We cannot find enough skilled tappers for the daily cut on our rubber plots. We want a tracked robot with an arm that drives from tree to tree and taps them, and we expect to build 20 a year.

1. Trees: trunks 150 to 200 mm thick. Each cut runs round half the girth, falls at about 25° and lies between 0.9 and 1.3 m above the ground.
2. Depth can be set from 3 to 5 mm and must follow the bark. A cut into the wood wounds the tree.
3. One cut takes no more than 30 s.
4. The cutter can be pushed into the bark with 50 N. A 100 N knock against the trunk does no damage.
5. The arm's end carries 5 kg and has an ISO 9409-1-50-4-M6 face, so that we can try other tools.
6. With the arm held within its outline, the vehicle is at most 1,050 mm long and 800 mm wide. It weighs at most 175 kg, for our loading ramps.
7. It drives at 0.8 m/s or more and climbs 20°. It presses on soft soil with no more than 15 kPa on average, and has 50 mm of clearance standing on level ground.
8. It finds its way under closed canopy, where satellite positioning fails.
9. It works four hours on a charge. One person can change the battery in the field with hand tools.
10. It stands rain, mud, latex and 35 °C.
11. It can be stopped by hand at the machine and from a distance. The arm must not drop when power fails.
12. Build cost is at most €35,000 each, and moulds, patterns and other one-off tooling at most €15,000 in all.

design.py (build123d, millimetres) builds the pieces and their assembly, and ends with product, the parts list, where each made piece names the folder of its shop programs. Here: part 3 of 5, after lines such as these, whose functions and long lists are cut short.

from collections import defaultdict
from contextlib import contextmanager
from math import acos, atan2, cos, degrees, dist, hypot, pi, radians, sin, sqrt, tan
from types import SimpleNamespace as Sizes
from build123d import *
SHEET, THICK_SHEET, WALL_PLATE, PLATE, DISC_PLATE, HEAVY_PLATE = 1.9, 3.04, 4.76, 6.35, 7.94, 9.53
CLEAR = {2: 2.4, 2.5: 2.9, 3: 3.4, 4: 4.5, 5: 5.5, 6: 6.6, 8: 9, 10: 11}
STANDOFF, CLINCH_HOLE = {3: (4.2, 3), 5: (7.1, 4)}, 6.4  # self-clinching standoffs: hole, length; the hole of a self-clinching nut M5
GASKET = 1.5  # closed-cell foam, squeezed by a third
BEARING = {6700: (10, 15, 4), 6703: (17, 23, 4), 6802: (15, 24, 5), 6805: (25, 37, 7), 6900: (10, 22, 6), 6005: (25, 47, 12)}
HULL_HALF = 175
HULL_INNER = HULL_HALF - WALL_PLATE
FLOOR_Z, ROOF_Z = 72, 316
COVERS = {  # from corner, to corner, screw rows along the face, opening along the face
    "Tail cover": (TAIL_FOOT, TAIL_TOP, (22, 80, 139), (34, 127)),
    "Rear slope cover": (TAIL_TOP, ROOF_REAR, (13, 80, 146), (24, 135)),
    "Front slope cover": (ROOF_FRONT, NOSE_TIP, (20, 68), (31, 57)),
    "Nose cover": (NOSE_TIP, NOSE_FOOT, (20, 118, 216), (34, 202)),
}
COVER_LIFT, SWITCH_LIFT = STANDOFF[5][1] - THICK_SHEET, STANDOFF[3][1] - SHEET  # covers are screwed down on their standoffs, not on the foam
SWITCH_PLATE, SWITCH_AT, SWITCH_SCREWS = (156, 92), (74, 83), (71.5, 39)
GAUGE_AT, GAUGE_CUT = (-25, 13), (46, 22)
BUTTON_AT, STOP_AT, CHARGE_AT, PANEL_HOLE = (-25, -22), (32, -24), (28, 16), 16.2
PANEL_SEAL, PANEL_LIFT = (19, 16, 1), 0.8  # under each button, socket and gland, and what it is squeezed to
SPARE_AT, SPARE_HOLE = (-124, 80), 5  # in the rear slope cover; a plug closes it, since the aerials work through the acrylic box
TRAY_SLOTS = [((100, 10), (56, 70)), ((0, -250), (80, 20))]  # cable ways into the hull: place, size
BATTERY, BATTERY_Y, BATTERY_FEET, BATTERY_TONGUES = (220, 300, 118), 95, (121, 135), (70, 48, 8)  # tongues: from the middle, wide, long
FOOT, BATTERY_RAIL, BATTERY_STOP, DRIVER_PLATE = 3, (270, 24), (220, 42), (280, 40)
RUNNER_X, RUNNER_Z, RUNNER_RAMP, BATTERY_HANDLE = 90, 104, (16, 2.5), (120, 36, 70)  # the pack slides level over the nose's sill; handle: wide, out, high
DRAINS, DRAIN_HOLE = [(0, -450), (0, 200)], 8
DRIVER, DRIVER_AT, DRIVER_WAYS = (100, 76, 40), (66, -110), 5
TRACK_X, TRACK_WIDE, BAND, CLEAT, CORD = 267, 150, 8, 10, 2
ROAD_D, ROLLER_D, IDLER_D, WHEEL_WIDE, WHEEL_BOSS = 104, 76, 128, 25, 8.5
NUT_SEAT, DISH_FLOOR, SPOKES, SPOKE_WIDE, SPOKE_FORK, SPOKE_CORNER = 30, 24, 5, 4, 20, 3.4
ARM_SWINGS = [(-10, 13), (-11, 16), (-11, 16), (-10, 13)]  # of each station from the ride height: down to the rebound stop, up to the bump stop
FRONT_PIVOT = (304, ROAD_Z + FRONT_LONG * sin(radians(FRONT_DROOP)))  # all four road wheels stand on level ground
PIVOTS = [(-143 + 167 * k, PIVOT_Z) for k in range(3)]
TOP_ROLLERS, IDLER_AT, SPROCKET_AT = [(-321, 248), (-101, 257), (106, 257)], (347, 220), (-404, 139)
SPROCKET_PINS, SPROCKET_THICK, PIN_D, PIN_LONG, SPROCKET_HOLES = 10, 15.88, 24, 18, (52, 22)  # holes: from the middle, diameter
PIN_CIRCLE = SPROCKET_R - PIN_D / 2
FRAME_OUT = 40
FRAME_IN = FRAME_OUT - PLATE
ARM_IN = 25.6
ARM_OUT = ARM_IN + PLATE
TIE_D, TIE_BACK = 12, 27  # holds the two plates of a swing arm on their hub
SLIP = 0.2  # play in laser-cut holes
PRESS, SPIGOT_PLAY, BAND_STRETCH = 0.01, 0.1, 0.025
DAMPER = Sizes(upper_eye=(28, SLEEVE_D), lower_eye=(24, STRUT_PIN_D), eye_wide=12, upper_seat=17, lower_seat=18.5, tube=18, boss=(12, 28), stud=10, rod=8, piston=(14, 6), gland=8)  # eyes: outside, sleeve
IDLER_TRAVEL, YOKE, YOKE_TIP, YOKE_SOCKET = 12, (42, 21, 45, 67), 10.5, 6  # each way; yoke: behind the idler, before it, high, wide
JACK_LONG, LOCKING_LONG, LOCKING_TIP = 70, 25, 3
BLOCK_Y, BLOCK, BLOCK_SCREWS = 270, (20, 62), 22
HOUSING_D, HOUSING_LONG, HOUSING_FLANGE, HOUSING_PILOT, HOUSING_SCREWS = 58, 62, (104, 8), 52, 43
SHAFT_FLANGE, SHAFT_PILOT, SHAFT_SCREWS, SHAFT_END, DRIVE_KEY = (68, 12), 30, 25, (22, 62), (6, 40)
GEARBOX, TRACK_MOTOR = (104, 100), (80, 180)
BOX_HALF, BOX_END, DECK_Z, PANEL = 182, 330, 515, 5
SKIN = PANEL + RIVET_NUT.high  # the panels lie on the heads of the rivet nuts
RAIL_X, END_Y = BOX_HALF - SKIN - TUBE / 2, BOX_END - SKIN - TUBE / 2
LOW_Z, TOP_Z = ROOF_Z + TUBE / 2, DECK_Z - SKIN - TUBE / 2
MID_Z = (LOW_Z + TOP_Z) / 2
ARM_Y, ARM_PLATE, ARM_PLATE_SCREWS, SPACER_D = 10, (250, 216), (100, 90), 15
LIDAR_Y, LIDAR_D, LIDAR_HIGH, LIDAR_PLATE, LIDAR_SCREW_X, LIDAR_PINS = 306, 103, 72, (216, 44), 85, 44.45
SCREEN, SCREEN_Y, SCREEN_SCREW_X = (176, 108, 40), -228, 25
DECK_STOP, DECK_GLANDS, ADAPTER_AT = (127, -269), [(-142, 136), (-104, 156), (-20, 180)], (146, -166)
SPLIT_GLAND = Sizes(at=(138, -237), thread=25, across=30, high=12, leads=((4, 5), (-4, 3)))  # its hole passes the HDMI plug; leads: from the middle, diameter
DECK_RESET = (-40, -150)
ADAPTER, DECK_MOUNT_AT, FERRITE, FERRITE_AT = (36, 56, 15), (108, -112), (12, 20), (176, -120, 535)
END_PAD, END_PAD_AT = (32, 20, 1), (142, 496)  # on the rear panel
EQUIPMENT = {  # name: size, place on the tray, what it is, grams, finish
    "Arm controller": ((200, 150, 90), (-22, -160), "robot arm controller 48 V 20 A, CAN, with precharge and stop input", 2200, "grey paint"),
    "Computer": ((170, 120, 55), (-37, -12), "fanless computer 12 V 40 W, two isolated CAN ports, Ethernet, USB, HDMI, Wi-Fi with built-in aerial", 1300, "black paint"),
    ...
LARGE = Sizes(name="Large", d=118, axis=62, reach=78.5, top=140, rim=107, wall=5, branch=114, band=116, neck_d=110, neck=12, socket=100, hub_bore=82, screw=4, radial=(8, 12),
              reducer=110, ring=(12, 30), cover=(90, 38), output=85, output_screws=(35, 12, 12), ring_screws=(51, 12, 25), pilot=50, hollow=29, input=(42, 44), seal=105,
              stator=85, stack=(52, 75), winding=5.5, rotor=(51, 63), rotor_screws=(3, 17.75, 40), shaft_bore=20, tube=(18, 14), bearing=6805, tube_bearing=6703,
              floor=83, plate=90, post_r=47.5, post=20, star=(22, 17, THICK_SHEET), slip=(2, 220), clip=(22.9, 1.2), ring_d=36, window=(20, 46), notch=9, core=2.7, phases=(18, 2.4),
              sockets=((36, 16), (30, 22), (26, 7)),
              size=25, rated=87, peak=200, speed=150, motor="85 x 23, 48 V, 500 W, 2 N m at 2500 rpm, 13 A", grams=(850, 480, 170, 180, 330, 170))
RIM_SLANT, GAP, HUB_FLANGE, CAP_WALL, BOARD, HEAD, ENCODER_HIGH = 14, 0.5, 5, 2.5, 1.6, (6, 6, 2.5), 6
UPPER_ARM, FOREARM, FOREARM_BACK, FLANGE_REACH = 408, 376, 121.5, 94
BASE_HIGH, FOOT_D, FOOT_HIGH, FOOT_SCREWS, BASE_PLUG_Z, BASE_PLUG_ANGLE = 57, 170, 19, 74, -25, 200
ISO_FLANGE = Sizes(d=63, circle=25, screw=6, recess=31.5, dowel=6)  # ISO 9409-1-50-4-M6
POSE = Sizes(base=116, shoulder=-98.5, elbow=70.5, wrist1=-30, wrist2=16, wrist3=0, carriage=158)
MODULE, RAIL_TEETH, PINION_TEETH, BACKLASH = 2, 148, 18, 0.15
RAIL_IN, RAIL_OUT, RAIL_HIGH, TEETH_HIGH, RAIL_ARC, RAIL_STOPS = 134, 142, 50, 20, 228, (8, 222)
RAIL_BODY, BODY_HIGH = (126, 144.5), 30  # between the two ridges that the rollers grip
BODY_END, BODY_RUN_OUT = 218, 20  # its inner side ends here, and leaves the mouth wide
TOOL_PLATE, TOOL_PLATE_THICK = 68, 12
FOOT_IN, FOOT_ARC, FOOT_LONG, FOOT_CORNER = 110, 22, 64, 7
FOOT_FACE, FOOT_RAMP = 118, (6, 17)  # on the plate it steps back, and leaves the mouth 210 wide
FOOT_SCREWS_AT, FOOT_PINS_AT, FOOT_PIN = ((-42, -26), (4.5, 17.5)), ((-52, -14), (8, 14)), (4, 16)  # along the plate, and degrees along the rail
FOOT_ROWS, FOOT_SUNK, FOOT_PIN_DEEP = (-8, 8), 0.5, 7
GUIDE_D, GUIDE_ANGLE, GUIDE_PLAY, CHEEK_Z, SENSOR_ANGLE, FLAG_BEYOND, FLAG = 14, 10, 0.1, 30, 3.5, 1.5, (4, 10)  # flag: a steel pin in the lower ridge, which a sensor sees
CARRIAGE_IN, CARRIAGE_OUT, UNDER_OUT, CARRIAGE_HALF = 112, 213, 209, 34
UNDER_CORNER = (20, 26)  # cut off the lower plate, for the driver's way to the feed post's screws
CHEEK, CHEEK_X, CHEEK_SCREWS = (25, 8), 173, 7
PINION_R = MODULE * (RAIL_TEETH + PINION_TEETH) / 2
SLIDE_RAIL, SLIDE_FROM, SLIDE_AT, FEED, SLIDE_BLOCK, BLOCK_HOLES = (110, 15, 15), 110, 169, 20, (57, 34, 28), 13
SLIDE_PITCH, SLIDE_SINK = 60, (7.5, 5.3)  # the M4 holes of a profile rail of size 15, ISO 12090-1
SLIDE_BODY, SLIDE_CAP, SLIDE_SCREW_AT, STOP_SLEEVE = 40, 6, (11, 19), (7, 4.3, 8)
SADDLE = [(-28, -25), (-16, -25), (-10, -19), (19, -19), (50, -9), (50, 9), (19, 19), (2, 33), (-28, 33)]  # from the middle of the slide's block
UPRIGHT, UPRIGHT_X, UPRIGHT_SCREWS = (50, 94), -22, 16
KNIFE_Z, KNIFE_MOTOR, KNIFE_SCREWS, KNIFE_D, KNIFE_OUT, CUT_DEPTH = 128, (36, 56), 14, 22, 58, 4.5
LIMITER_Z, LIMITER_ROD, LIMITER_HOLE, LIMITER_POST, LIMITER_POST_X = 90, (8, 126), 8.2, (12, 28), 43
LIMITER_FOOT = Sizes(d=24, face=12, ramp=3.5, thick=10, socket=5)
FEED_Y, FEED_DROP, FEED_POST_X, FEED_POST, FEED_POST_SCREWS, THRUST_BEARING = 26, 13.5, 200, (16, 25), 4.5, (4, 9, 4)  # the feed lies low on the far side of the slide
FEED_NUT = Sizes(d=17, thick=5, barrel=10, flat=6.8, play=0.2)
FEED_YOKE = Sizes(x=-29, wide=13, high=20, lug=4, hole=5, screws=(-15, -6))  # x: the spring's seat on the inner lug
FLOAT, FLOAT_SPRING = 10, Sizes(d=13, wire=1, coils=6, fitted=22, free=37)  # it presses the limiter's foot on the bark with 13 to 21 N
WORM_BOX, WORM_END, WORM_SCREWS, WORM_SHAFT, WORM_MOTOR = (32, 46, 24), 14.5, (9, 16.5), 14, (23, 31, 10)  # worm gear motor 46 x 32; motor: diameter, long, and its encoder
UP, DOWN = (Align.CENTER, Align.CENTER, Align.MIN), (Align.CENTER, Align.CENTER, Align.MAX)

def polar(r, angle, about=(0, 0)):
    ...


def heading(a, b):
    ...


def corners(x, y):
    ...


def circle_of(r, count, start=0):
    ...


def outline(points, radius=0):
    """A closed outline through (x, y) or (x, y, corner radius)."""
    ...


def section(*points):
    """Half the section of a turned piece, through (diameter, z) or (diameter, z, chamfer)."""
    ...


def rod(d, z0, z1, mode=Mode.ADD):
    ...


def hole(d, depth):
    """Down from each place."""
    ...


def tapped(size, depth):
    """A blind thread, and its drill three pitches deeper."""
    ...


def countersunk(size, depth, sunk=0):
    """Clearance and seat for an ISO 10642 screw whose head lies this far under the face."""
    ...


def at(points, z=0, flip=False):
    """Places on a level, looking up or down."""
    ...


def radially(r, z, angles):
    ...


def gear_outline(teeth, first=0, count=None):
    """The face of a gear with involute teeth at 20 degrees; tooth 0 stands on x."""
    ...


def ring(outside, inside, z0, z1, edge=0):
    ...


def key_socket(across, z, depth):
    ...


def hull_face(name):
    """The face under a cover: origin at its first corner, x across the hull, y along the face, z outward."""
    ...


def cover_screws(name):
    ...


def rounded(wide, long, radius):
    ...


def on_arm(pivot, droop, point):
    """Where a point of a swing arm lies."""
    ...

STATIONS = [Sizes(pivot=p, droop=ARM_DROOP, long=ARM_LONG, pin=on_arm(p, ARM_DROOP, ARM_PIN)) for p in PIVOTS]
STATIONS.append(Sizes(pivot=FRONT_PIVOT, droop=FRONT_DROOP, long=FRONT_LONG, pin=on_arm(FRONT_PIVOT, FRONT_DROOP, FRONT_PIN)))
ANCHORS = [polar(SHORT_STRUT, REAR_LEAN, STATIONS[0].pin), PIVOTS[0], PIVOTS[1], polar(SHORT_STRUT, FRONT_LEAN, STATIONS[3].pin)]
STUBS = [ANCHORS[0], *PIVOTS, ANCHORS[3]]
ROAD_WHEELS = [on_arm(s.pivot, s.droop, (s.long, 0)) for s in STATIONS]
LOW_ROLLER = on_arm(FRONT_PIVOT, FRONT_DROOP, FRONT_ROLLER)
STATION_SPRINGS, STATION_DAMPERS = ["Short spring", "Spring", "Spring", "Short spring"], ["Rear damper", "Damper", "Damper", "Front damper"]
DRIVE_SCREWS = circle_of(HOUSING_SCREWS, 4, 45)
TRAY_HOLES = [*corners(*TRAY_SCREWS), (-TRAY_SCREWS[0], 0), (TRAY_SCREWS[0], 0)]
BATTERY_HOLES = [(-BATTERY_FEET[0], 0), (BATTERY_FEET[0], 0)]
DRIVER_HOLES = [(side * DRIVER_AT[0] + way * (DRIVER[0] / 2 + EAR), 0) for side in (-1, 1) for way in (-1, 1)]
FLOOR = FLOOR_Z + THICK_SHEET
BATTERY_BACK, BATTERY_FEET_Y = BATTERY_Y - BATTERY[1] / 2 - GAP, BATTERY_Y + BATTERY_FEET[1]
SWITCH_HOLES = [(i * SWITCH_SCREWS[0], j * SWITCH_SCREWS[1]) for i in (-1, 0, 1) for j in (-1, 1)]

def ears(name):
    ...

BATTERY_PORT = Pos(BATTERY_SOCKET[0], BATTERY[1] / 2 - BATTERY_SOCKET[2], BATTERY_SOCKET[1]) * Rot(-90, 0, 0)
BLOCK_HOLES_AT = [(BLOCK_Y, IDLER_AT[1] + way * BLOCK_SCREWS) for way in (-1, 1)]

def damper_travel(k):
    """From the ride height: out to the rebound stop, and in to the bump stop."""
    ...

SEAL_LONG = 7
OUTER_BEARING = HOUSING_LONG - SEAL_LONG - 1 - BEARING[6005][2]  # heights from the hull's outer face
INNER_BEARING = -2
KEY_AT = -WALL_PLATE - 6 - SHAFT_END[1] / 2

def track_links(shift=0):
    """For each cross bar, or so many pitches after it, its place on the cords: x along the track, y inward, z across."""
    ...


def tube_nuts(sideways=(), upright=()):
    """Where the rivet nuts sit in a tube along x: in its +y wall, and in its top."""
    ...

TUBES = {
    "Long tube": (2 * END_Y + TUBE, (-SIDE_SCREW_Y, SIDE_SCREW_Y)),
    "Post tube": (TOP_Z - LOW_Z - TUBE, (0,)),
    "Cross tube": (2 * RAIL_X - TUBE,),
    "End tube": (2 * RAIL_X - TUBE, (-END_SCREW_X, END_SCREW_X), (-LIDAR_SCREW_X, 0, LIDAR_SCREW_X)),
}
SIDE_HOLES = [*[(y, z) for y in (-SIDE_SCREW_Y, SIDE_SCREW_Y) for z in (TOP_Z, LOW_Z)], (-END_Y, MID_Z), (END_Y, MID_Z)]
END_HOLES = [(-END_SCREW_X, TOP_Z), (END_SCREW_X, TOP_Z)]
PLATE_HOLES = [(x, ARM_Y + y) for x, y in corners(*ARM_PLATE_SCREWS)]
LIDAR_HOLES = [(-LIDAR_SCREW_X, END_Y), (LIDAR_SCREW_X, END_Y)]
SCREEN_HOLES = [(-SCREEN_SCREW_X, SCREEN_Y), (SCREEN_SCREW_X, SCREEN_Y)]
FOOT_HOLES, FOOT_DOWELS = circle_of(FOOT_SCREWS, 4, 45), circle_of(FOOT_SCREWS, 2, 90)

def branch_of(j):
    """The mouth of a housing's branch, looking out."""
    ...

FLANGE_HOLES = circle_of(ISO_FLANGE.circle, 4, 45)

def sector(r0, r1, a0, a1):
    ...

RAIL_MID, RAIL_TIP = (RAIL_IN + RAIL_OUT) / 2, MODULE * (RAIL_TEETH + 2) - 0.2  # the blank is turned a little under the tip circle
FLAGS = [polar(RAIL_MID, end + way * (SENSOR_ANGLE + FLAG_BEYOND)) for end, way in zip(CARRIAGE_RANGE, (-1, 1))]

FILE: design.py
def rail_section(over_teeth=None):
    (inner, outer), ridge, body = RAIL_BODY, RAIL_HIGH / 2, BODY_HIGH / 2
    half = [(2 * inner, body, 0.5), (2 * RAIL_IN, body), (2 * RAIL_IN, ridge, 0.5), (2 * RAIL_OUT, ridge, 0.5), (2 * RAIL_OUT, body), (2 * outer, body, 0.5)]
    half += [(2 * outer, TEETH_HIGH / 2), (over_teeth, TEETH_HIGH / 2, 0.5)] if over_teeth else []
    return section(*half, *[(d, -z, *c) for d, z, *c in half[::-1]])


def body_run_out():
    r = RAIL_IN - GAP - BODY_RUN_OUT / 2
    return Face(Wire(Edge.make_three_point_arc(*[polar(r, a) for a in (BODY_END, RAIL_ARC, RAIL_ARC + 2)])).offset_2d(BODY_RUN_OUT / 2))


def make_rail():
    with BuildPart() as rail:
        extrude(gear_outline(RAIL_TEETH), amount=TEETH_HIGH / 2, both=True)
        rod(2 * RAIL_MID, -RAIL_HIGH, RAIL_HIGH, Mode.SUBTRACT)
        revolve(rail_section(RAIL_TIP), mode=Mode.INTERSECT)  # the tips keep the chamfers of the turned blank
        revolve(rail_section())
        for cut in (sector(FOOT_IN, RAIL_OUT + 20, RAIL_ARC, 360), body_run_out()):
            extrude(cut, amount=RAIL_HIGH, both=True, mode=Mode.SUBTRACT)
        with Locations(*on_rail(FOOT_SCREWS_AT, RAIL_BODY[0] - 0.1, FOOT_ROWS)):
            tapped(5, 11)
        with Locations(*on_rail(FOOT_PINS_AT, RAIL_BODY[0] - 0.1)):
            hole(FOOT_PIN[0] - PRESS, FOOT_PIN_DEEP + GAP)
        with Locations(*at([polar(RAIL_MID, a) for a in RAIL_STOPS], RAIL_HIGH / 2)):
            tapped(4, 9)
        with Locations(*at(FLAGS, -RAIL_HIGH / 2, True)):
            hole(FLAG[0] - PRESS, FLAG[1] + GAP)
    return rail.part


FLANGE_ON_PLATE = Pos(RAIL_IN + TOOL_PLATE_THICK, -TOOL_PLATE / 2, 0) * Rot(0, 90, 0)  # the arm's flange face, in the rail's frame


def on_plate(places, r, rows=(0,)):
    """The foot's screws or dowels that go into the tool plate."""
    return [Pos(r, y, z) * Rot(0, -90, 0) for y in places[0] for z in rows]


def on_rail(places, r, rows=(0,)):
    """Those that go into the rail."""
    return [p * Rot(180, 0, 0) for z in rows for p in radially(r, z, places[1])]


def make_tool_plate():
    f = ISO_FLANGE
    with BuildPart() as plate:
        extrude(rounded(TOOL_PLATE, TOOL_PLATE, 1), amount=-TOOL_PLATE_THICK)
        revolve(section((0, 0), (f.recess - 0.03, 0), (f.recess - 0.03, 3, 0.4), (0, 3)))
        with Locations(*at(FLANGE_HOLES, -TOOL_PLATE_THICK, True)):
            hole(CLEAR[f.screw], TOOL_PLATE_THICK)
            hole(11, 6.5)
        with Locations((-f.circle, 0)):
            hole(f.dowel + 0.02, TOOL_PLATE_THICK)
        with Locations(*at([(z, y + TOOL_PLATE / 2) for y in FOOT_SCREWS_AT[0] for z in FOOT_ROWS], -TOOL_PLATE_THICK, True)):
            hole(5, 2 * TOOL_PLATE_THICK)
        with Locations(*at([(0, y + TOOL_PLATE / 2) for y in FOOT_PINS_AT[0]], -TOOL_PLATE_THICK, True)):
            hole(FOOT_PIN[0] - PRESS, FOOT_PIN_DEEP + GAP)
    return plate.part


def make_rail_foot():
    """It lies in the rail's body and on the tool plate; the notch between clears the rail's end."""
    with BuildPart() as foot:
        with BuildSketch():
            add(sector(FOOT_IN, RAIL_BODY[0], 0, FOOT_ARC))
            add(outline([(FOOT_IN, 0), (FOOT_IN, -FOOT_RAMP[0], FOOT_CORNER), (FOOT_FACE, -FOOT_RAMP[1], FOOT_CORNER), (FOOT_FACE, -FOOT_LONG, FOOT_CORNER),
                         (RAIL_IN, -FOOT_LONG), (RAIL_IN, -FOOT_CORNER - GAP), (RAIL_BODY[0], -FOOT_CORNER - GAP, FOOT_CORNER), (RAIL_BODY[0], 0)]))
        extrude(amount=BODY_HIGH / 2, both=True)
        for places, face in ((on_plate, FOOT_FACE), (on_rail, FOOT_IN)):
            with Locations(*places(FOOT_SCREWS_AT, face, FOOT_ROWS)):
                countersunk(5, RAIL_IN - FOOT_IN, FOOT_SUNK)
            with Locations(*places(FOOT_PINS_AT, face - GAP)):
                hole(FOOT_PIN[0] + 0.02, RAIL_IN - FOOT_IN + GAP)
    return foot.part


# The outer rollers are fixed by countersunk screws, and give the pinion its mesh; the inner ones are set against the rail in their wide holes.
INNER_GUIDES, OUTER_GUIDES = [[polar(r, a) for a in (-GUIDE_ANGLE, GUIDE_ANGLE)] for r in (RAIL_IN - GUIDE_D / 2 - 0.02, RAIL_OUT + GUIDE_D / 2 + 0.02)]
CHEEK_Y = CARRIAGE_HALF - CHEEK[1] / 2
CHEEK_HOLES = [(CHEEK_X + x, y) for x, y in corners(CHEEK_SCREWS, CHEEK_Y)]
WORM_MIDDLE = WORM_BOX[1] / 2 - WORM_END
WORM_HOLES = [(WORM_MIDDLE + x, y) for x, y in corners(*WORM_SCREWS[::-1])]  # from the pinion
CARRIAGE_TOP, CARRIAGE_UNDER = CHEEK_Z + HEAVY_PLATE, -CHEEK_Z - PLATE
SLIDE_STOP = SLIDE_AT - FEED - SLIDE_BLOCK[0] / 2 - STOP_SLEEVE[0] / 2
SLIDE_SCREW = SLIDE_STOP + SLIDE_PITCH
POST_HOLES = [(FEED_POST_X + DISC_PLATE / 2, FEED_Y + way * FEED_POST_SCREWS) for way in (-1, 1)]
SENSORS = [polar(RAIL_MID, a) for a in (-SENSOR_ANGLE, SENSOR_ANGLE)]
SENSOR_Z, SENSOR_LONG = -RAIL_HIGH / 2 - GAP, 18
SADDLE_Z = CARRIAGE_TOP + SLIDE_BLOCK[2]
UPRIGHT_Z, FEED_Z = SADDLE_Z + WALL_PLATE, SADDLE_Z - FEED_DROP


def make_upper_carriage_plate():
    """Its face toward the rail is z = 0."""
    with BuildPart() as plate:
        with BuildSketch():
            with Locations(((CARRIAGE_IN + CARRIAGE_OUT) / 2, 0)):
                RectangleRounded(CARRIAGE_OUT - CARRIAGE_IN, 2 * CARRIAGE_HALF, 3)
            for places, d in ((INNER_GUIDES, CLEAR[5]), ([(PINION_R, 0)], 8), ([(SLIDE_SCREW, 0), (SLIDE_STOP, 0)], 4), (POST_HOLES, CLEAR[3])):
                with Locations(*places):
                    Circle(d / 2, mode=Mode.SUBTRACT)
        extrude(amount=HEAVY_PLATE)
        for places, size in ((CHEEK_HOLES, 3), (OUTER_GUIDES, 4)):
            with Locations(*at(places, HEAVY_PLATE)):
                countersunk(size, HEAVY_PLATE)
    return plate.part


def make_lower_carriage_plate():
    """Its face toward the rail is z = 0."""
    with BuildPart() as plate:
        with BuildSketch():
            add(outline([(CARRIAGE_IN, -CARRIAGE_HALF), (UNDER_OUT, -CARRIAGE_HALF), (UNDER_OUT, CARRIAGE_HALF - UNDER_CORNER[1]), (UNDER_OUT - UNDER_CORNER[0], CARRIAGE_HALF), (CARRIAGE_IN, CARRIAGE_HALF)], 3))
            for places, d in ((INNER_GUIDES, CLEAR[5]), ([(PINION_R, 0)], 11), (SENSORS, 4)):
                with Locations(*places):
                    Circle(d / 2, mode=Mode.SUBTRACT)
        extrude(amount=-PLATE)
        for places, size in ((CHEEK_HOLES, 3), (OUTER_GUIDES, 4)):
            with Locations(*at(places, -PLATE, True)):
                countersunk(size, PLATE)
        with Locations((PINION_R, 0)), Locations(*WORM_HOLES):
            countersunk(3, PLATE)
    return plate.part


def make_cheek():
    with BuildPart() as cheek:
        Box(*CHEEK, 2 * CHEEK_Z)
        ends = [(-CHEEK_SCREWS, 0), (CHEEK_SCREWS, 0)]
        with Locations(*at(ends, CHEEK_Z), *at(ends, -CHEEK_Z, True)):
            tapped(3, 8)
    return cheek.part


def make_guide_hub():
    with BuildPart() as hub:
        revolve(section((0, 8), (4, 8), (4, 0), (9, 0), (9, 1.9), (7, 1.9), (7, 11.1), (9, 11.1), (9, 13), (0, 13)))
        key_socket(3, 13, 2.5)
    return hub.part


def make_guide_roller():
    flange = CHEEK_Z - RAIL_HIGH / 2 - GUIDE_PLAY
    with BuildPart() as roller:
        revolve(section((7.06, 1.95), (GUIDE_D + 6, 1.95, 0.3), (GUIDE_D + 6, flange), (GUIDE_D, flange), (GUIDE_D, 13, 0.4), (9.4, 13), (9.4, 11.05), (7.06, 11.05)))
    return roller.part


PINION_SET_Z, PINION_BORE_Z = 5 - CHEEK_Z, 10 - CHEEK_Z


def pinion_section(body):
    return section((0, PINION_BORE_Z), (6.02, PINION_BORE_Z), (6.02, 1 - CHEEK_Z), (16, 1 - CHEEK_Z, 0.5), (16, -TEETH_HIGH / 2), (body, -TEETH_HIGH / 2), (body, TEETH_HIGH / 2), (10, TEETH_HIGH / 2),
                   (10, CHEEK_Z - 1.5, 0.3), (5.96, CHEEK_Z - 1.5), (5.96, CHEEK_Z + 5, 0.4), (0, CHEEK_Z + 5))


def make_pinion():
    with BuildPart() as pinion:
        extrude(gear_outline(PINION_TEETH), amount=TEETH_HIGH / 2, both=True)
        revolve(pinion_section(20))
        with Locations(*radially(8, PINION_SET_Z, [0])):
            hole(4, 6)
    return pinion.part


def make_pinion_bush():
    with BuildPart() as bush:
        revolve(section((6, -1), (12, -1), (12, 0), (8, 0), (8, 3, 0.3), (6, 3)))
    return bush.part


def motor_shaft(inside, out, flat_from):
    """A gearmotor's 6 mm output with its flat toward x; a collar keeps it in the case."""
    with BuildPart() as shaft:
        revolve(section((0, -inside), (9, -inside), (9, 2 - inside), (6, 2 - inside), (6, out, 0.4), (0, out)))
        with Locations((3.5, 0, flat_from)):
            Box(2, 6, out, align=UP, mode=Mode.SUBTRACT)
    return shaft.part


def shaft_room(inside):
    revolve(section((0, -inside - 0.05), (9.1, -inside - 0.05), (9.1, 2.05 - inside), (6.06, 2.05 - inside), (6.06, 4), (0, 4)), mode=Mode.SUBTRACT)


def make_travel_gearbox():
    with BuildPart() as gearbox:
        extrude(Pos(WORM_MIDDLE, 0) * rounded(WORM_BOX[1], WORM_BOX[0], 3), amount=-WORM_BOX[2])
        rod(10, 0, 0.8)
        shaft_room(10)
        with Locations(*WORM_HOLES):
            hole(3, 5)
    return gearbox.part


WORM_MOTOR_AT = Pos(WORM_BOX[1] - WORM_END, 0, -WORM_BOX[2] / 2) * Rot(0, 90, 0)  # it points away from the trunk


def make_travel_motor():
    d, long, encoder = WORM_MOTOR
    with BuildPart() as motor:
        revolve(section((0, 0), (d, 0), (d, long, 0.5), (d - 2, long), (d - 2, long + encoder, 1), (0, long + encoder)))
    return motor.part


def make_limit_sensor():
    with BuildPart() as sensor:
        revolve(section((0, 0), (4, 0, 0.3), (4, 14), (3, 14), (3, SENSOR_LONG), (0, SENSOR_LONG)))
    return sensor.part


def slide_section(play):
    flank, top = SLIDE_RAIL[1] / 2 + play, SLIDE_RAIL[2]
    half = [(flank, 0), (flank, top - 6.5), (flank - 1.5, top - 5), (flank - 1.5, top - 4), (flank, top - 2.5), (flank, top + play)]
    return Plane.YZ * outline(half + [(-y, z) for y, z in half[::-1]])


def make_slide_rail():
    long, wide, high = SLIDE_RAIL
    with BuildPart() as rail:
        extrude(Pos(SLIDE_FROM, 0) * slide_section(0), amount=long)
        with Locations(*at([(x, 0) for x in (SLIDE_SCREW, SLIDE_STOP)], high)):
            hole(CLEAR[4], high)
            hole(*SLIDE_SINK)
    return rail.part


def slide_screws(x, both=True):
    """Those that hold caps and wipers on the block."""
    return [Rot(0, 0, turn) * Pos(x, y, SLIDE_SCREW_AT[1]) * Rot(0, 90, 0) for turn in (0, 180)[:1 + both] for y in (-SLIDE_SCREW_AT[0], SLIDE_SCREW_AT[0])]


def make_slide_part(x0, x1, top, threads=False):
    with BuildPart() as block:
        with Locations(((x0 + x1) / 2, 0, 4.5)):
            Box(x1 - x0, SLIDE_BLOCK[1] - 2 * (SLIDE_BLOCK[2] - top), top - 4.5, align=UP)
        extrude(slide_section(0.03), amount=SLIDE_BLOCK[0], both=True, mode=Mode.SUBTRACT)
        if threads:
            with Locations(*at(corners(BLOCK_HOLES, BLOCK_HOLES), top)):
                hole(4, 7)
        with Locations(*slide_screws(SLIDE_BODY / 2 if threads else x1, threads)):
            hole(2, 8) if threads else hole(CLEAR[2], x1 - x0)
    return block.part


UPRIGHT_HOLES, YOKE_HOLES = [(UPRIGHT_X, way * UPRIGHT_SCREWS) for way in (-1, 1)], [(x, FEED_Y) for x in FEED_YOKE.screws]
KNIFE_HOLES = circle_of(KNIFE_SCREWS, 4, 45)


def make_saddle():
    """It carries the upright at the block's inner end, the limiter's post on its tail, and the feed yoke under its far side."""
    with BuildPart() as saddle:
        with BuildSketch():
            add(outline(SADDLE, 3))
            with Locations(*corners(BLOCK_HOLES, BLOCK_HOLES)):
                Circle(CLEAR[4] / 2, mode=Mode.SUBTRACT)
            with Locations(*YOKE_HOLES):
                Circle(CLEAR[3] / 2, mode=Mode.SUBTRACT)
        extrude(amount=WALL_PLATE)
        with Locations(*at([*UPRIGHT_HOLES, (LIMITER_POST_X, 0)], 0, True)):
            countersunk(4, WALL_PLATE)
    return saddle.part


def make_upright():
    """x across, y up from the saddle, z outward from the trunk."""
    wide, high = UPRIGHT
    with BuildPart() as upright:
        with BuildSketch():
            add(outline([(-wide / 2, 0), (wide / 2, 0), (wide / 2, high, wide / 2 - 1), (-wide / 2, high, wide / 2 - 1)]))
            with Locations((0, KNIFE_Z - UPRIGHT_Z)):
                Circle(8 + SLIP / 2, mode=Mode.SUBTRACT)
            with Locations((0, LIMITER_Z - UPRIGHT_Z)):
                Circle(LIMITER_HOLE / 2, mode=Mode.SUBTRACT)
        extrude(amount=DISC_PLATE / 2, both=True)
        with Locations((0, KNIFE_Z - UPRIGHT_Z)), Locations(*at(KNIFE_HOLES, -DISC_PLATE / 2, True)):
            countersunk(3, DISC_PLATE)
        with Locations(*[Pos(y, 0, 0) * Rot(90, 0, 0) for x, y in UPRIGHT_HOLES]):
            tapped(4, 14)
    return upright.part


YOKE_ROOM = FLOAT_SPRING.fitted + FEED_NUT.thick


def make_feed_yoke():
    """Nut and float spring lie between its lugs; x runs along the feed screw, from the spring's seat."""
    y = FEED_YOKE
    with BuildPart() as yoke:
        with Locations((YOKE_ROOM / 2, 0, 0)):
            Box(YOKE_ROOM + 2 * y.lug, y.wide, y.high, align=DOWN)
        with Locations((YOKE_ROOM / 2, 0, FEED_NUT.flat + FEED_NUT.play - FEED_DROP)):
            Box(YOKE_ROOM, y.wide, y.high, align=DOWN, mode=Mode.SUBTRACT)
        with Locations(*radially(YOKE_ROOM + y.lug, -FEED_DROP, [0])):
            hole(y.hole, YOKE_ROOM + 2 * y.lug)
        with Locations(*[(x - y.x, 0) for x in y.screws]):
            hole(3, y.high / 2)
    return yoke.part


def feed_nut_section():
    n, tip = FEED_NUT, FLOAT - FLOAT_SPRING.fitted
    return section((4, tip), (n.barrel, tip, 0.5), (n.barrel, 0), (n.d, 0, 0.3), (n.d, n.thick, 0.3), (4, n.thick))


def make_feed_nut():
    """It pushes the yoke through the float spring, and draws it back by its flange; its barrel ends the float, and its flat keeps it from turning."""
    with BuildPart() as nut:
        revolve(feed_nut_section())
        with Locations((0, FEED_NUT.flat, 0)):
            Box(FEED_NUT.d, FEED_NUT.d, 2 * FEED_NUT.thick, align=(Align.CENTER, Align.MIN, Align.CENTER), mode=Mode.SUBTRACT)
    return nut.part


def make_float_spring():
    return ring(FLOAT_SPRING.d, FLOAT_SPRING.d - 2 * FLOAT_SPRING.wire, 0, FLOAT_SPRING.fitted)


def make_thrust_race(turning):
    bore, outside, high = THRUST_BEARING  # two washers without their balls
    return ring(outside, bore, high / 2, high) if turning else ring(outside, bore + 0.2, 0, high / 2)


FEED_MOTOR_HOLES, FEED_MOTOR_SINK = [(0, -6), (0, 6)], (4.2, 2.2)


def make_feed_post():
    wide, high = FEED_POST
    with BuildPart() as post:
        extrude(outline([(-wide / 2, 0), (wide / 2, 0), (wide / 2, high, 4), (-wide / 2, high, 4)]), amount=DISC_PLATE / 2, both=True)
        with Locations(Pos(0, FEED_Z - CARRIAGE_TOP, -DISC_PLATE / 2) * Rot(180, 0, 0)):
            hole(5, DISC_PLATE)
            with Locations(*FEED_MOTOR_HOLES):  # the heads lie under the thrust bearing's face
                hole(CLEAR[2], DISC_PLATE)
                hole(*FEED_MOTOR_SINK)
        with Locations(*[Pos(y - FEED_Y, 0, 0) * Rot(90, 0, 0) for x, y in POST_HOLES]):
            tapped(3, 7.5)
    return post.part


def make_feed_motor():
    with BuildPart() as motor:
        rod(16, 0, -14)
        rod(15, -14, -30)
        revolve(section((0, -6.05), (7.1, -6.05), (7.1, -3.95), (4.06, -3.95), (4.06, 0), (0, 0)), mode=Mode.SUBTRACT)
        with Locations(*FEED_MOTOR_HOLES):
            hole(2, 5)
    return motor.part


FEED_SCREW_LONG = 88  # it still fills the nut when the float closes on the thinnest trunk


def make_feed_screw():
    with BuildPart() as screw:
        revolve(section((0, -6), (7, -6), (7, -4), (4, -4), (4, FEED_SCREW_LONG, 0.4), (0, FEED_SCREW_LONG)))
    return screw.part


def make_knife_motor():
    d, long = KNIFE_MOTOR
    with BuildPart() as motor:
        revolve(section((0, 2), (16, 2, 0.3), (16, 0), (d, 0, 0.5), (d, 16 - long), (d - 1, 16 - long), (d - 1, -long, 3), (12, -long), (12, -long - 1), (0, -long - 1)))
        shaft_room(10)
        with Locations(*KNIFE_HOLES):
            hole(3, 6)
    return motor.part


KNIFE_LONG, KNIFE_SHANK, KNIFE_FLAT, KNIFE_NECK, KNIFE_HEAD = 37, 15, 12, 10, (12, 8)  # head: its back and its rim
KNIFE_RAKE, KNIFE_CLEARANCE, KNIFE_BEVEL = 45, 15, 4  # at the rim they leave an edge of 30 degrees; the width of its bevel
KNIFE_RELIEF, GULLET, GULLET_R, TOOTH_BACK = 10, (3.5, 5.5), 3.4, (-5, 7)
EDGES_FROM, GASH, GASH_R = (0, 2.8), (7, 3.5), 1.7  # where the two end edges begin, from the axis; the gash's width and depth
KNIFE_TIP = DISC_PLATE + KNIFE_OUT  # from the motor's face
CHUCK_END, CHUCK_D, CHUCK_SET = KNIFE_TIP - KNIFE_LONG + KNIFE_SHANK, 13, (18, 35)  # the knife's shoulder seats on the chuck's end


def make_chuck():
    """It sits on the motor's shaft; a set screw bears on the flat of the shaft, and one on that of the knife."""
    with BuildPart() as chuck:
        revolve(section((6.02, DISC_PLATE - 2, 0.3), (CHUCK_D, DISC_PLATE - 2, 0.5), (CHUCK_D, CHUCK_END, 1), (6.02, CHUCK_END, 0.3)))
        with Locations(*[radially(CHUCK_D / 2, z, [0])[0] for z in CHUCK_SET]):
            hole(4, 6)
    return chuck.part


def knife_section(stock=0):
    back, rim = KNIFE_HEAD
    return section((0, -KNIFE_LONG), (6 + 2 * stock, -KNIFE_LONG, 0.5), (6 + 2 * stock, KNIFE_SHANK - KNIFE_LONG), (KNIFE_NECK, KNIFE_SHANK - KNIFE_LONG, 0.3), (KNIFE_NECK, -back),
                   (KNIFE_D, -rim), (KNIFE_D, stock), (0, stock))


def gullet():
    """From outside along a tooth's hooked face, round the root, and out along the back and the bevel of the other tooth."""
    r = KNIFE_D / 2
    mouth, root = polar(r, KNIFE_RAKE, (r, 0)), (GULLET[0], (GULLET[0] - r) * tan(radians(KNIFE_RAKE)), GULLET_R)
    heel, clear = [polar(long, 90 - KNIFE_CLEARANCE, (-r, 0)) for long in (KNIFE_BEVEL, -r)]
    return [mouth, root, GULLET, TOOTH_BACK, heel, clear, (-KNIFE_D, clear[1]), (-KNIFE_D, KNIFE_D), (mouth[0], KNIFE_D)]


def gash(k):
    """It carries an end edge on from the gullet toward the axis."""
    x, out = EDGES_FROM[k] - GASH_R, KNIFE_D / 2 - 2
    return Rot(0, 0, 180 * k) * outline([(out, 0), (x, 0, GASH_R), (x, GASH[0] + GASH_R), (out, GASH[0] + GASH_R)])


def make_knife():
    """A cutter with two hooked blades at its rim, that plunges: one end edge runs to the axis, and both are relieved. It turns anticlockwise; the tip is z = 0."""
    cut, gashes = outline(gullet()), [gash(k) for k in (0, 1)]
    with BuildPart() as knife:
        revolve(knife_section())
        for k, side in enumerate((1, -1)):
            extrude(Rot(0, 0, 180 * k) * cut, amount=-KNIFE_HEAD[0], mode=Mode.SUBTRACT)
            extrude(gashes[k], amount=-GASH[1], mode=Mode.SUBTRACT)
            split(bisect_by=Plane(Rot(side * KNIFE_RELIEF, 0, 0)), keep=Keep.BOTTOM)
        with Locations((3.5, 0, -KNIFE_LONG)):
            Box(2, 6, KNIFE_FLAT, align=UP, mode=Mode.SUBTRACT)
    return knife.part


LIMITER_REACH = DISC_PLATE / 2 + KNIFE_OUT - CUT_DEPTH - UPRIGHT_X  # from the middle of the slide's block to the foot's face


def make_limiter_rod():
    """It slides through the upright and is clamped in its post; that sets the depth of the cut, from 2.5 to 6.5."""
    return ring(LIMITER_ROD[0], 0, 0, LIMITER_ROD[1], 0.5)


def make_limiter_foot():
    """It rides on the uncut bark straight under the knife; its ramp lifts it over scars."""
    f = LIMITER_FOOT
    with BuildPart() as foot:
        revolve(section((0, 0), (f.face, 0), (f.d, f.ramp), (f.d, f.thick, 0.5), (0, f.thick)))
        with Locations((0, 0, f.thick)):
            hole(LIMITER_ROD[0] + 0.02, f.socket)
    return foot.part


def make_limiter_post():
    d, high = LIMITER_POST
    with BuildPart() as post:
        add(ring(d, 0, 0, high, 0.5))
        with Locations(*radially(d / 2, LIMITER_Z - UPRIGHT_Z, [0])):
            hole(LIMITER_HOLE, d)
        with Locations((0, 0, high)):
            hole(4, UPRIGHT_Z + high - LIMITER_Z)
        with Locations(Rot(180, 0, 0)):
            tapped(4, 9)
    return post.part


# ================================================================ putting it together: places, bodies, joins and order
PLACES, BODIES, STANDARD = defaultdict(list), defaultdict(list, frame=[]), {}
JOINS, JOINTS, LOOPS, COUPLES, DRIVES, SPRINGS, STOPS, STEPS = [], [], [], [], [], [], [], [[]]
X, Y, Z = Vector(1, 0, 0), Vector(0, 1, 0), Vector(0, 0, 1)
# Black screws are class 12.9 (10.9 with a button or countersunk head), the others A2-70 or 8.8. Every screw but those of covers, caps and panels gets medium threadlocker.
# The M8 cross bolts of the swing arms are tightened with 25 N m, the M10 screws of the side plates with 30 N m.
SCREWS = {"Cap screw": ("ISO4762", "stainless steel"), "Button screw": ("ISO7380", "stainless steel"), "Sunk screw": ("ISO10642", "stainless steel"), "Set screw": ("ISO4026", "blackened steel"),
          "Hexagon screw": ("ISO4017", "zinc steel"), "Black cap screw": ("ISO4762", "blackened steel"), "Black button screw": ("ISO7380", "blackened steel"),
          "Black sunk screw": ("ISO10642", "blackened steel")}


def xyz(v):
    return [round(c, 4) + 0.0 for c in v]


def spot(frame, *point):
    return xyz((frame * Pos(*point)).position)


def axis(frame):
    return Plane(frame).z_dir


def copy_of(piece, place, body):
    PLACES[piece].append(place)
    BODIES[body].append(name := f"{piece}-{len(PLACES[piece])}")
    return name


def step(names, way=None, travel=60, **more):
    STEPS[-1].append({"put": names, **({"from": xyz(way), "travel": travel} if way is not None else {}), **more})


def put(piece, place, body="frame", way=None, travel=60, **more):
    step([name := copy_of(piece, place, body)], way, travel, **more)
    return name


def put_all(piece, places, body="frame", travel=40, then=(), **more):
    """Each comes down its own z axis, after the moves in then; those that come the same way share a step."""
    names, ways = [copy_of(piece, place, body) for place in places], defaultdict(list)
    for name, place in zip(names, places):
        ways[tuple(xyz(axis(place)))].append(name)
    for way, same in ways.items():
        step(same, path=[xyz(Vector(way) * travel), *then]) if then else step(same, way, travel, **more)
    return names


def put_unit(parts, way=None, travel=60, **more):
    """The parts of one bought unit, each (piece, place, body)."""
    step(names := [copy_of(*part) for part in parts], way, travel, **more)
    return names


def screws(kind, d, length, places, body="frame", then=(), **more):
    piece = f"{kind} M{d}x{length}"
    STANDARD[piece] = {"bought": f"{SCREWS[kind][0]} M{d}x{length}", "finish": SCREWS[kind][1]}
    return put_all(piece, places, body, length + 2, then, **more)


def on(frame, points, z=0, flip=False):
    return [frame * place for place in at(points, z, flip)]


@contextmanager
def group(name, way=None, travel=60, **more):
    """What is put inside is built aside, and then goes in as one."""
    STEPS.append([])
    yield
    steps = STEPS.pop()
    STEPS[0].append({"group": name, "steps": steps})
    step(["@" + name], way, travel, **more)


def hinge(name, base, moves, frame, span=None, **more):
    JOINTS.append({"name": name, "type": "hinge", "on": base, "moves": moves, "at": spot(frame, 0, 0, 0), "axis": xyz(axis(frame)), **({"range": span} if span else {}), **more})


def bearing(number, place, housing_body, shaft_body, way, travel=20):
    return put_unit([(f"Bearing {number} outer ring", place, housing_body), (f"Bearing {number} inner ring", place, shaft_body)], way, travel)


def panel_part(pieces, place, thickness, nut="Panel nut", seal="Panel seal"):
    put(seal, place * Pos(0, 0, (PANEL_LIFT - PANEL_SEAL[2]) / 2), way=axis(place), travel=10)
    put_unit([(piece, place * Pos(0, 0, PANEL_LIFT), "frame") for piece in pieces], axis(place), 40)
    put_all(nut, [place * Pos(0, 0, -thickness) * Rot(180, 0, 0)])


FLIP = Rot(180, 0, 0)


def across(x):
    """An upright plane along the robot: its x is forward, its y up and its z to the right."""
    return Location(Plane((x, 0, 0), x_dir=(0, 1, 0), z_dir=(1, 0, 0)))


OUT_BEHIND = [0, -800, 0]  # what goes into the hull comes through the open rear of the load frame
BATTERY_AT, BATTERY_FRONT = Pos(0, BATTERY_Y, RUNNER_Z), Pos(0, BATTERY_FEET_Y, RUNNER_Z - HEAVY_PLATE)


def build_hull():
    """Hull and load frame are one weldment."""
    def standoffs(sheet, *covers):
        for name in covers:
            JOINS.extend([post, sheet, "press"] for post in put_all("Clinch standoff M5", on(hull_face(name), cover_screws(name), -THICK_SHEET + STANDOFF[5][1], True), travel=6))

    pan = put("Hull pan", Location())
    standoffs(pan, "Tail cover", "Nose cover")
    sides = [put("Hull side", across(x), way=X * way) for x, way in ((HULL_INNER, 1), (-HULL_HALF, -1))]
    runners = [put("Battery runner", across(side * RUNNER_X), way=Z, travel=260) for side in (-1, 1)]
    seats = [put("Driver plate", Pos(0, DRIVER_AT[1], FLOOR), way=Z, travel=260), put("Battery stop", Pos(0, BATTERY_BACK, FLOOR) * Rot(90, 0, 0), way=Z, travel=260), *runners]
    rail = put("Battery rail", BATTERY_FRONT, way=Z, travel=260)
    JOINS.extend([rail, runner, "weld"] for runner in runners)
    with group("roof", Z, 100):
        roof = put("Hull roof", Location())
        standoffs(roof, "Rear slope cover", "Front slope cover")
        JOINS.extend([nut, roof, "press"] for nut in put_all("Clinch nut M5", at(TRAY_HOLES, ROOF_Z - THICK_SHEET, True)))
    JOINS.extend([[sheet, side, "weld"] for sheet in (pan, roof) for side in sides] + [[piece, pan, "weld"] for piece in (roof, *seats)])  # MIG seams
    nuts = []

    def tube(name, place, way):
        nuts.append((copy := put(name, place, way=way), [place * p for p in tube_nuts(*TUBES[name][1:])]))
        return copy

    along = lambda side, z: Pos(side * RAIL_X, 0, z) * Rot(0, 0, -90 * side)
    cross = lambda y, z: Pos(0, y, z) * Rot(0, 0, 180 * (y < 0))
    low = {side: tube("Long tube", along(side, LOW_Z), Z) for side in (-1, 1)}
    ends = [tube("Cross tube", cross(y, LOW_Z), Z) for y in (-END_Y, END_Y)]
    posts = {side: [tube("Post tube", Pos(side * RAIL_X, y, MID_Z) * Rot(0, 0, -90 * side) * Rot(0, 90, 0), Z) for y in (-END_Y, ARM_Y, END_Y)] for side in (-1, 1)}
    high = {side: tube("Long tube", along(side, TOP_Z), Z) for side in (-1, 1)}
    tops = [tube("End tube", cross(y, TOP_Z), Z) for y in (-END_Y, END_Y)] + [put("Bearer", cross(ARM_Y + way * ARM_PLATE_SCREWS[1], TOP_Z), way=Z) for way in (-1, 1)]
    JOINS.extend([piece, roof, "weld"] for piece in (*ends, *low.values()))
    for side in (-1, 1):
        JOINS.extend([[low[side], piece, "weld"] for piece in ends + posts[side]] + [[high[side], piece, "weld"] for piece in tops + posts[side]])
    for copy, places in nuts:
        JOINS.extend([nut, copy, "crimp"] for nut in put_all("Rivet nut M4", places, travel=15))


def build_drive(side, name):
    """Gearmotor, shaft and sprocket of one track."""
    out, body = X * side, f"{name} sprocket"
    turn = lambda angle: Rot(0, 0, angle) * (FLIP if side < 0 else Location())
    centre = across(side * TRACK_X) * Pos(*SPROCKET_AT)
    link = min(track_links(), key=lambda p: p.position.X).position
    phase = heading(SPROCKET_AT, (link.X, link.Y))  # the teeth lie under the cross bars, between the lugs
    wall = across(side * HULL_HALF) * Pos(*SPROCKET_AT)
    box, shaft = wall * Pos(0, 0, -side * (WALL_PLATE + GEARBOX[1] / 2)), wall * turn(phase)
    case, quill = put_unit([("Track gearmotor", box, "frame"), ("Track gearmotor output", shaft * Pos(0, 0, -WALL_PLATE - GEARBOX[1] / 2), body)],
                           path=[xyz(out * -60), [0, 0, 25], [0, 200, 0], [0, 0, 255], OUT_BEHIND])
    with group(f"{name} drive shaft", out, 90):
        housing = put("Bearing housing", wall * turn(0))
        rings = [bearing(6005, wall * turn(0) * Pos(0, 0, z), "frame", body, out * way, 30) for z, way in ((OUTER_BEARING, 1), (INNER_BEARING, -1))]
        seal = put("Shaft seal", wall * turn(0) * Pos(0, 0, HOUSING_LONG - SEAL_LONG), way=out, travel=15)
        spindle = put("Drive shaft", shaft, body, out, 150)
        put("Circlip", shaft * Pos(0, 0, INNER_BEARING - 1.25), body, in_place="opened")
        key = put("Drive key", shaft * Pos(SHAFT_END[0] / 2 - 3.5, 0, KEY_AT), body, Plane(shaft).x_dir, 20)
    JOINS.extend([[seal, housing, "press"], [key, spindle, "press"], *[[outer, housing, "press"] for outer, inner in rings], *[[inner, spindle, "press"] for outer, inner in rings]])
    screws("Cap screw", 8, 25, on(wall * turn(0), DRIVE_SCREWS, HOUSING_FLANGE[1]))
    disc, pins = centre * turn(phase), circle_of(PIN_CIRCLE, SPROCKET_PINS)
    with group(f"{name} sprocket", out, 70):
        sprocket = put("Sprocket", disc, body)
        put_all("Inner sprocket pin", on(disc, pins, -SPROCKET_THICK / 2, True), body)
        put_all("Outer sprocket pin", on(disc, pins, SPROCKET_THICK / 2), body)
        screws("Button screw", 6, 45, on(disc, pins, SPROCKET_THICK / 2 + PIN_LONG), body)
    screws("Cap screw", 8, 30, on(disc, circle_of(SHAFT_SCREWS, 6), SPROCKET_THICK / 2), body)
    hinge(f"{name} track", "frame", body, centre)
    DRIVES.append({"joint": f"{name} track", "by": [case, quill], "rated": 60, "peak": 100, "speed": 600, "brake": True})
    return sprocket

def build_running_gear(side, name, sprocket):
    """The sprung frame of one track, stacked from its inner plate outward."""
    out, middle = X * side, across(side * TRACK_X)
    face = lambda point, offset=0, way=1: middle * Pos(*point, side * offset) * (FLIP if side * way < 0 else Location())  # its z looks out, or in for way = -1
    flat = lambda point, angle, offset: middle * Pos(*point, side * offset) * Rot(0, 0, angle)
    arms = [f"{name} swing arm {k + 1}" for k in range(len(STATIONS))]
    wheels = [(f"{name} road wheel {k + 1}", p, arms[k], "Road wheel", ROAD_D) for k, p in enumerate(ROAD_WHEELS)] + [(f"{name} low roller", LOW_ROLLER, arms[3], "Roller", ROLLER_D)]
    wheels += [(f"{name} top roller {k + 1}", p, "frame", "Roller", ROLLER_D) for k, p in enumerate(TOP_ROLLERS)] + [(f"{name} idler", IDLER_AT, "frame", "Idler", IDLER_D)]
    treads = {}

    def fit_wheels(way):
        for k, (wheel, point, carrier, kind, d) in enumerate(wheels):
            place = face(point, way * FRAME_OUT, way) * Rot(0, 0, 20 * k)
            if kind == "Roller":
                treads[wheel] = put(kind, place, wheel, out * way)
                put("Roller collar", place, wheel, out * way)
            else:
                with group(f"{wheel} {'outer' if way > 0 else 'inner'}", out * way):
                    rim = put(kind, place, wheel)
                    treads[wheel] = put(f"{kind} tyre", place, wheel, out * way)  # it is formed on the rim, in the mould
                JOINS.append([treads[wheel], rim, "overmould"])
            put_all("Lock nut M10", [place * Pos(0, 0, NUT_SEAT)], wheel)

    def swing_arms(way):
        for k, s in enumerate(STATIONS):
            with group(f"{arms[k]} {'outer' if way > 0 else 'inner'}", out, 130):
                arm = put("Front swing arm" if k == 3 else "Swing arm", flat(s.pivot, 180 + s.droop, way * (ARM_IN + PLATE / 2)), arms[k])
                JOINS.append([put("Pivot bush", face(s.pivot, way * ARM_OUT, way), arms[k], out * way, 20), arm, "press"])
                tie = on_arm(s.pivot, s.droop, (s.long - TIE_BACK, 0))
                if way < 0:
                    put("Arm tie", face(tie), arms[k], out)
                    screws("Button screw", 6, 16, [face(tie, -ARM_OUT, -1)], arms[k])
            if way > 0:
                screws("Button screw", 6, 16, [face(tie, ARM_OUT)], arms[k])

    with group(f"{name} running gear", Y, 900):
        put("Side plate", flat((0, 0), 0, PLATE / 2 - FRAME_OUT))
        step([copy_of("Stub axle", face(p), "frame") for p in STUBS], -out, 90)
        put("Front pivot", face(FRONT_PIVOT), way=-out, travel=90)
        put_all("Washer M10", [face(FRONT_PIVOT, -FRAME_OUT, -1)])
        screws("Black button screw", 10, 20, [face(FRONT_PIVOT, -FRAME_OUT - 2, -1)])
        put_all("Long sleeve", [face(p, -FRAME_IN) for p in (*STUBS, FRONT_PIVOT)], travel=80)
        swing_arms(-1)
        for wheel, point, carrier, kind, d in wheels:
            with group(f"{wheel} hub", out, 130):
                hub = put("Wheel hub", face(point), carrier)
                axle = put("Wheel axle", face(point), wheel, out, 130)
                for way in (-1, 1):
                    outer, inner = bearing(6900, face(point, way * (FRAME_OUT - BEARING[6900][2]), way), carrier, wheel, out * way, 55)
                    JOINS.extend([[outer, hub, "press"], [inner, axle, "press"]])
                if kind == "Idler":
                    put("Idler yoke", flat(point, 0, 0), way=out, travel=130)
            hinge(wheel, carrier, wheel, middle * Pos(*point))
        for k, s in enumerate(STATIONS):
            lean, case, plunger = heading(s.pin, ANCHORS[k]), f"{arms[k]} damper", f"{arms[k]} damper rod"
            spacer = "Pivot spacer" if ANCHORS[k] in PIVOTS else "Anchor spacer"
            put("Strut pin", face(s.pin), arms[k], out, 80)
            put("Pin sleeve", face(s.pin, 0, -1), arms[k], out, 80)
            put(spacer, face(ANCHORS[k], 0, -1), way=out, travel=80)
            upper, lower = flat(ANCHORS[k], lean + 180, 0) * Rot(0, 90, 0), flat(s.pin, lean, 0) * Rot(0, 90, 0)
            with group(f"{arms[k]} strut", out, 100):
                damper = put_unit([(STATION_DAMPERS[k], upper, case), (f"{STATION_DAMPERS[k]} rod", lower, plunger)])
                spring = put(STATION_SPRINGS[k], upper * Pos(0, 0, DAMPER.upper_seat), way=axis(upper), travel=130)
                put("Spring collar", lower, plunger, axis(upper), 30)
                put("Damper eye", lower, plunger, axis(upper), 20)
            put("Pin sleeve", face(s.pin), arms[k], out, 80)
            put(spacer, face(ANCHORS[k]), way=out, travel=80)
            SPRINGS.append({"copy": spring, "from": [case, spot(upper, 0, 0, DAMPER.upper_seat)], "to": [plunger, spot(lower, 0, 0, DAMPER.lower_seat)]})
            hinge(arms[k], "frame", arms[k], middle * Pos(*s.pivot) * FLIP, list(ARM_SWINGS[k]))
            hinge(case, "frame", case, middle * Pos(*ANCHORS[k]))
            JOINTS.append({"name": plunger, "type": "slide", "on": case, "moves": plunger, "at": spot(lower, 0, 0, DAMPER.boss[1] + damper_travel(k)[1]), "axis": xyz(axis(lower))})
            LOOPS.append({"between": [plunger, arms[k]], "at": spot(lower, 0, 0, 0), "axis": xyz(X)})
            STOPS.extend({"joint": arms[k], "at": swing, "between": damper[::-1]} for swing in ARM_SWINGS[k])
        swing_arms(1)
        for k, s in enumerate(STATIONS):
            screws("Black cap screw", 8, 75, [face(s.pin, ARM_OUT)], arms[k])
            put_all("Lock nut M8", [face(s.pin, -ARM_OUT, -1)], arms[k])
        with group(f"{name} tensioner", path=[xyz(Y * -(YOKE_SOCKET + 1)), xyz(out * 130)]):
            block = face((BLOCK_Y, IDLER_AT[1]))
            put("Tension block", block)
            # It is turned through the side plate's window with a ratchet ring spanner, and locked there.
            screws("Hexagon screw", 10, JACK_LONG, [block * Pos(IDLER_AT[0] - BLOCK_Y - YOKE[0] + YOKE_SOCKET - JACK_LONG, 0) * Rot(0, -90, 0)])
        put("Side plate", flat((0, 0), 0, FRAME_OUT - PLATE / 2), way=out)
        screws("Button screw", 6, 16, [face(p, way * FRAME_OUT, way) for p in BLOCK_HOLES_AT for way in (-1, 1)])
        put_all("Locking screw", [block * Pos(0, 0, 10 / 2 + LOCKING_LONG)])
        put_all("Washer M10", [face(p, FRAME_OUT) for p in (*STUBS, FRONT_PIVOT)])
        screws("Black button screw", 10, 20, [face(p, FRAME_OUT + 2) for p in (*STUBS, FRONT_PIVOT)])
        fit_wheels(-1)
    screws("Hexagon screw", 10, 25, [across(side * HULL_INNER) * Pos(*p) * (FLIP if side > 0 else Location()) for p in STUBS], then=[[-side * 40, 30, 0], [0, 0, 200], OUT_BEHIND])
    # The track is hooked over the sprocket and drawn on with the idler set back; the outer wheels follow, since its lugs can't pass them.
    track = put("Track", middle, in_place="opened")
    fit_wheels(1)
    COUPLES.extend({"follows": wheel, "drive": f"{name} track", "between": [sprocket, tread], "belt": track} for wheel, tread in treads.items())
    return track


TRAY_TOP = ROOF_Z + PLATE
SWITCH_SEAT = hull_face("Rear slope cover") * Pos(*SWITCH_AT, COVER_LIFT + SHEET)
SWITCH_FACE = SWITCH_SEAT * Pos(0, 0, SWITCH_LIFT)
DECK = Pos(0, 0, DECK_Z)


def build_hull_fittings():
    seat = Pos(0, DRIVER_AT[1], FLOOR + PLATE)
    for side in (-1, 1):
        put("Track driver", seat * Pos(side * DRIVER_AT[0], 0), path=[[0, 0, 280], OUT_BEHIND])
    screws("Cap screw", 4, 8, on(seat, DRIVER_HOLES, FOOT), then=[[0, 0, 280], OUT_BEHIND])
    for place in at(DRAINS, FLOOR):
        put("Drain valve", place, in_place="opened")
    pack = put("Battery", BATTERY_AT, way=Y, travel=500)  # it is changed through the nose
    screws("Cap screw", 6, 12, on(BATTERY_FRONT, BATTERY_HOLES, HEAVY_PLATE + FOOT), then=[[0, 0, 40], [0, 300, 0]])
    JOINS.append([put("Battery plug", BATTERY_AT * BATTERY_PORT, way=Y, travel=30), pack, "press"])  # its sprung contacts hold it; pulled out, it lies aside on its slack leads
    for name in COVERS:
        face = hull_face(name)
        put(f"{name} gasket", face * Pos(0, 0, (COVER_LIFT - GASKET) / 2), way=axis(face))
        with group(name.lower(), axis(face)):
            cover = put(name, face * Pos(0, 0, COVER_LIFT))
            if name == "Rear slope cover":
                JOINS.extend([post, cover, "press"] for post in put_all("Clinch standoff M3", on(SWITCH_SEAT, SWITCH_HOLES, SWITCH_LIFT, True), travel=6))
        screws("Button screw", 5, 6, on(face, cover_screws(name), COVER_LIFT + SHEET))
    put("Blanking plug", hull_face("Rear slope cover") * Pos(*SPARE_AT, COVER_LIFT + SHEET), in_place="opened")
    put("Switch gasket", SWITCH_SEAT, way=axis(SWITCH_SEAT))
    with group("switch plate", axis(SWITCH_FACE)):
        plate, front = put("Switch plate", SWITCH_FACE), SWITCH_FACE * Pos(0, 0, SHEET)
        JOINS.append([put("Battery gauge", front * Pos(*GAUGE_AT), way=axis(front), travel=30), plate, "snap"])
        panel_part(["Push button"], front * Pos(*BUTTON_AT), SHEET)
        panel_part(["Stop button", "Stop mushroom"], front * Pos(*STOP_AT), SHEET)
        panel_part(["Charge socket"], front * Pos(*CHARGE_AT), SHEET)
    screws("Button screw", 3, 5, on(SWITCH_FACE, SWITCH_HOLES, SHEET))


def build_box():
    with group("equipment", path=[[0, 0, 35], [0, -680, 0]]):
        put("Equipment tray", Pos(0, 0, ROOF_Z))
        for trim, (place, size) in zip(("Front edge trim", "Rear edge trim"), TRAY_SLOTS):
            put(trim, Pos(*place, ROOF_Z), in_place="opened")
        for name, (size, place, *rest) in EQUIPMENT.items():
            put(name, Pos(*place, TRAY_TOP), way=Z, travel=110)
        screws("Cap screw", 4, 8, at([p for name in EQUIPMENT for p in ears(name)], TRAY_TOP + FOOT))
    screws("Button screw", 5, 12, at(TRAY_HOLES, TRAY_TOP))
    JOINS.append([put("Deck gasket", DECK * Pos(0, 0, -SKIN), way=Z), "Bearer-1", "glue"])
    with group("deck", Z):
        deck = put("Deck panel", DECK * Pos(0, 0, -PANEL))
        panel_part(["Stop button", "Stop mushroom"], DECK * Pos(*DECK_STOP), PANEL)
        panel_part(["Reset button"], DECK * Pos(*DECK_RESET), PANEL)
        panel_part(["Split gland"], DECK * Pos(*SPLIT_GLAND.at), PANEL, "Split gland nut", "Split gland seal")
        for place in DECK_GLANDS:
            panel_part(["Cable gland"], DECK * Pos(*place), PANEL, "Gland nut")
        put_unit([(piece, DECK * Pos(0, SCREEN_Y), "frame") for piece in ("Screen", "Screen glass", "Screen plug")], Z)
        screws("Button screw", 4, 12, on(DECK, SCREEN_HOLES, -PANEL, True))
        JOINS.append([put("Video adapter", DECK * Pos(*ADAPTER_AT), way=Z), deck, "glue"])  # with double-sided foam tape
        JOINS.append([put("Tie mount", DECK * Pos(*DECK_MOUNT_AT), way=Z), deck, "glue"])
    screws("Cap screw", 4, 16, on(DECK, [(0, -END_Y)]))
    with group("lidar", Z):
        seat = DECK * Pos(0, LIDAR_Y, PLATE)
        plate = put("Lidar plate", seat * Pos(0, 0, -PLATE))
        JOINS.extend([put(pin, seat * Pos(way * LIDAR_PINS, 0, -6), way=Z, travel=40), plate, "press"] for pin, way in (("Dowel 4x10", -1), ("Diamond pin 4x10", 1)))
        put_unit([(piece, seat, "frame") for piece in ("Lidar base", "Lidar window", "Lidar top")], Z)
        put_all("Lidar screw", [seat * Pos(0, 0, 0.67 - PLATE) * FLIP])
    screws("Black cap screw", 4, 25, on(DECK, LIDAR_HOLES, PLATE))
    put("Ferrite sleeve", Pos(*FERRITE_AT) * Rot(0, 90, 0), in_place="opened")
    put_all("Deck spacer", on(DECK, PLATE_HOLES, -SKIN))
    plate = put("Arm plate", DECK * Pos(0, ARM_Y), way=Z)
    screws("Black cap screw", 6, 25, on(DECK, PLATE_HOLES, HEAVY_PLATE))
    for pin, place in zip(("Dowel 6x16", "Diamond pin 6x16"), on(DECK * Pos(0, ARM_Y), FOOT_DOWELS, 1)):
        JOINS.append([put(pin, place * Rot(0, 0, 90), way=Z, travel=40), plate, "press"])
    for side, wings in ((1, (0, 5)), (-1, (1, 2, 4, 5))):
        skin = across(side * BOX_HALF)
        JOINS.append([put("Side gasket", skin * Pos(0, 0, -side * SKIN - GASKET * (side < 0)), way=X * side), f"Long tube-{1 + (side > 0)}", "glue"])
        put("Side panel", skin * Pos(0, 0, -PANEL * (side > 0)), way=X * side)
        heads = on(skin, SIDE_HOLES, 0, side < 0)
        put_all("Wing screw", [heads[k] * Rot(0, 0, 60) for k in wings])
        screws("Black button screw", 4, 16, [head for k, head in enumerate(heads) if k not in wings])
    for end in (-1, 1):
        skin = Rot(0, 0, 180 * (end > 0)) * Pos(0, -BOX_END) * Rot(90, 0, 0)
        JOINS.append([put("End gasket", skin * Pos(0, 0, -SKIN), way=Y * end), f"Cross tube-{1 + (end > 0)}", "glue"])
        panel = put("End panel", skin * Pos(0, 0, -PANEL), way=Y * end)
        if end < 0:
            JOINS.append([put("End pad", skin * Pos(*END_PAD_AT), way=-Y), panel, "glue"])
        put_all("Wing screw", [head * Rot(0, 0, -50) for head in on(skin, END_HOLES)])


# Frames of the arm as it stands: each joint's housing, and its output.
BASE = DECK * Pos(0, ARM_Y, HEAVY_PLATE + BASE_HIGH)
H1, O1 = BASE * Rot(0, 0, POSE.base), BASE
O2 = H1 * branch_of(LARGE)
H2 = O2 * Rot(0, 0, 180 + POSE.shoulder)
H3, O3 = H2 * Pos(UPPER_ARM, 0) * Rot(0, 0, 180), H2 * Pos(UPPER_ARM, 0) * Rot(0, 0, POSE.elbow)
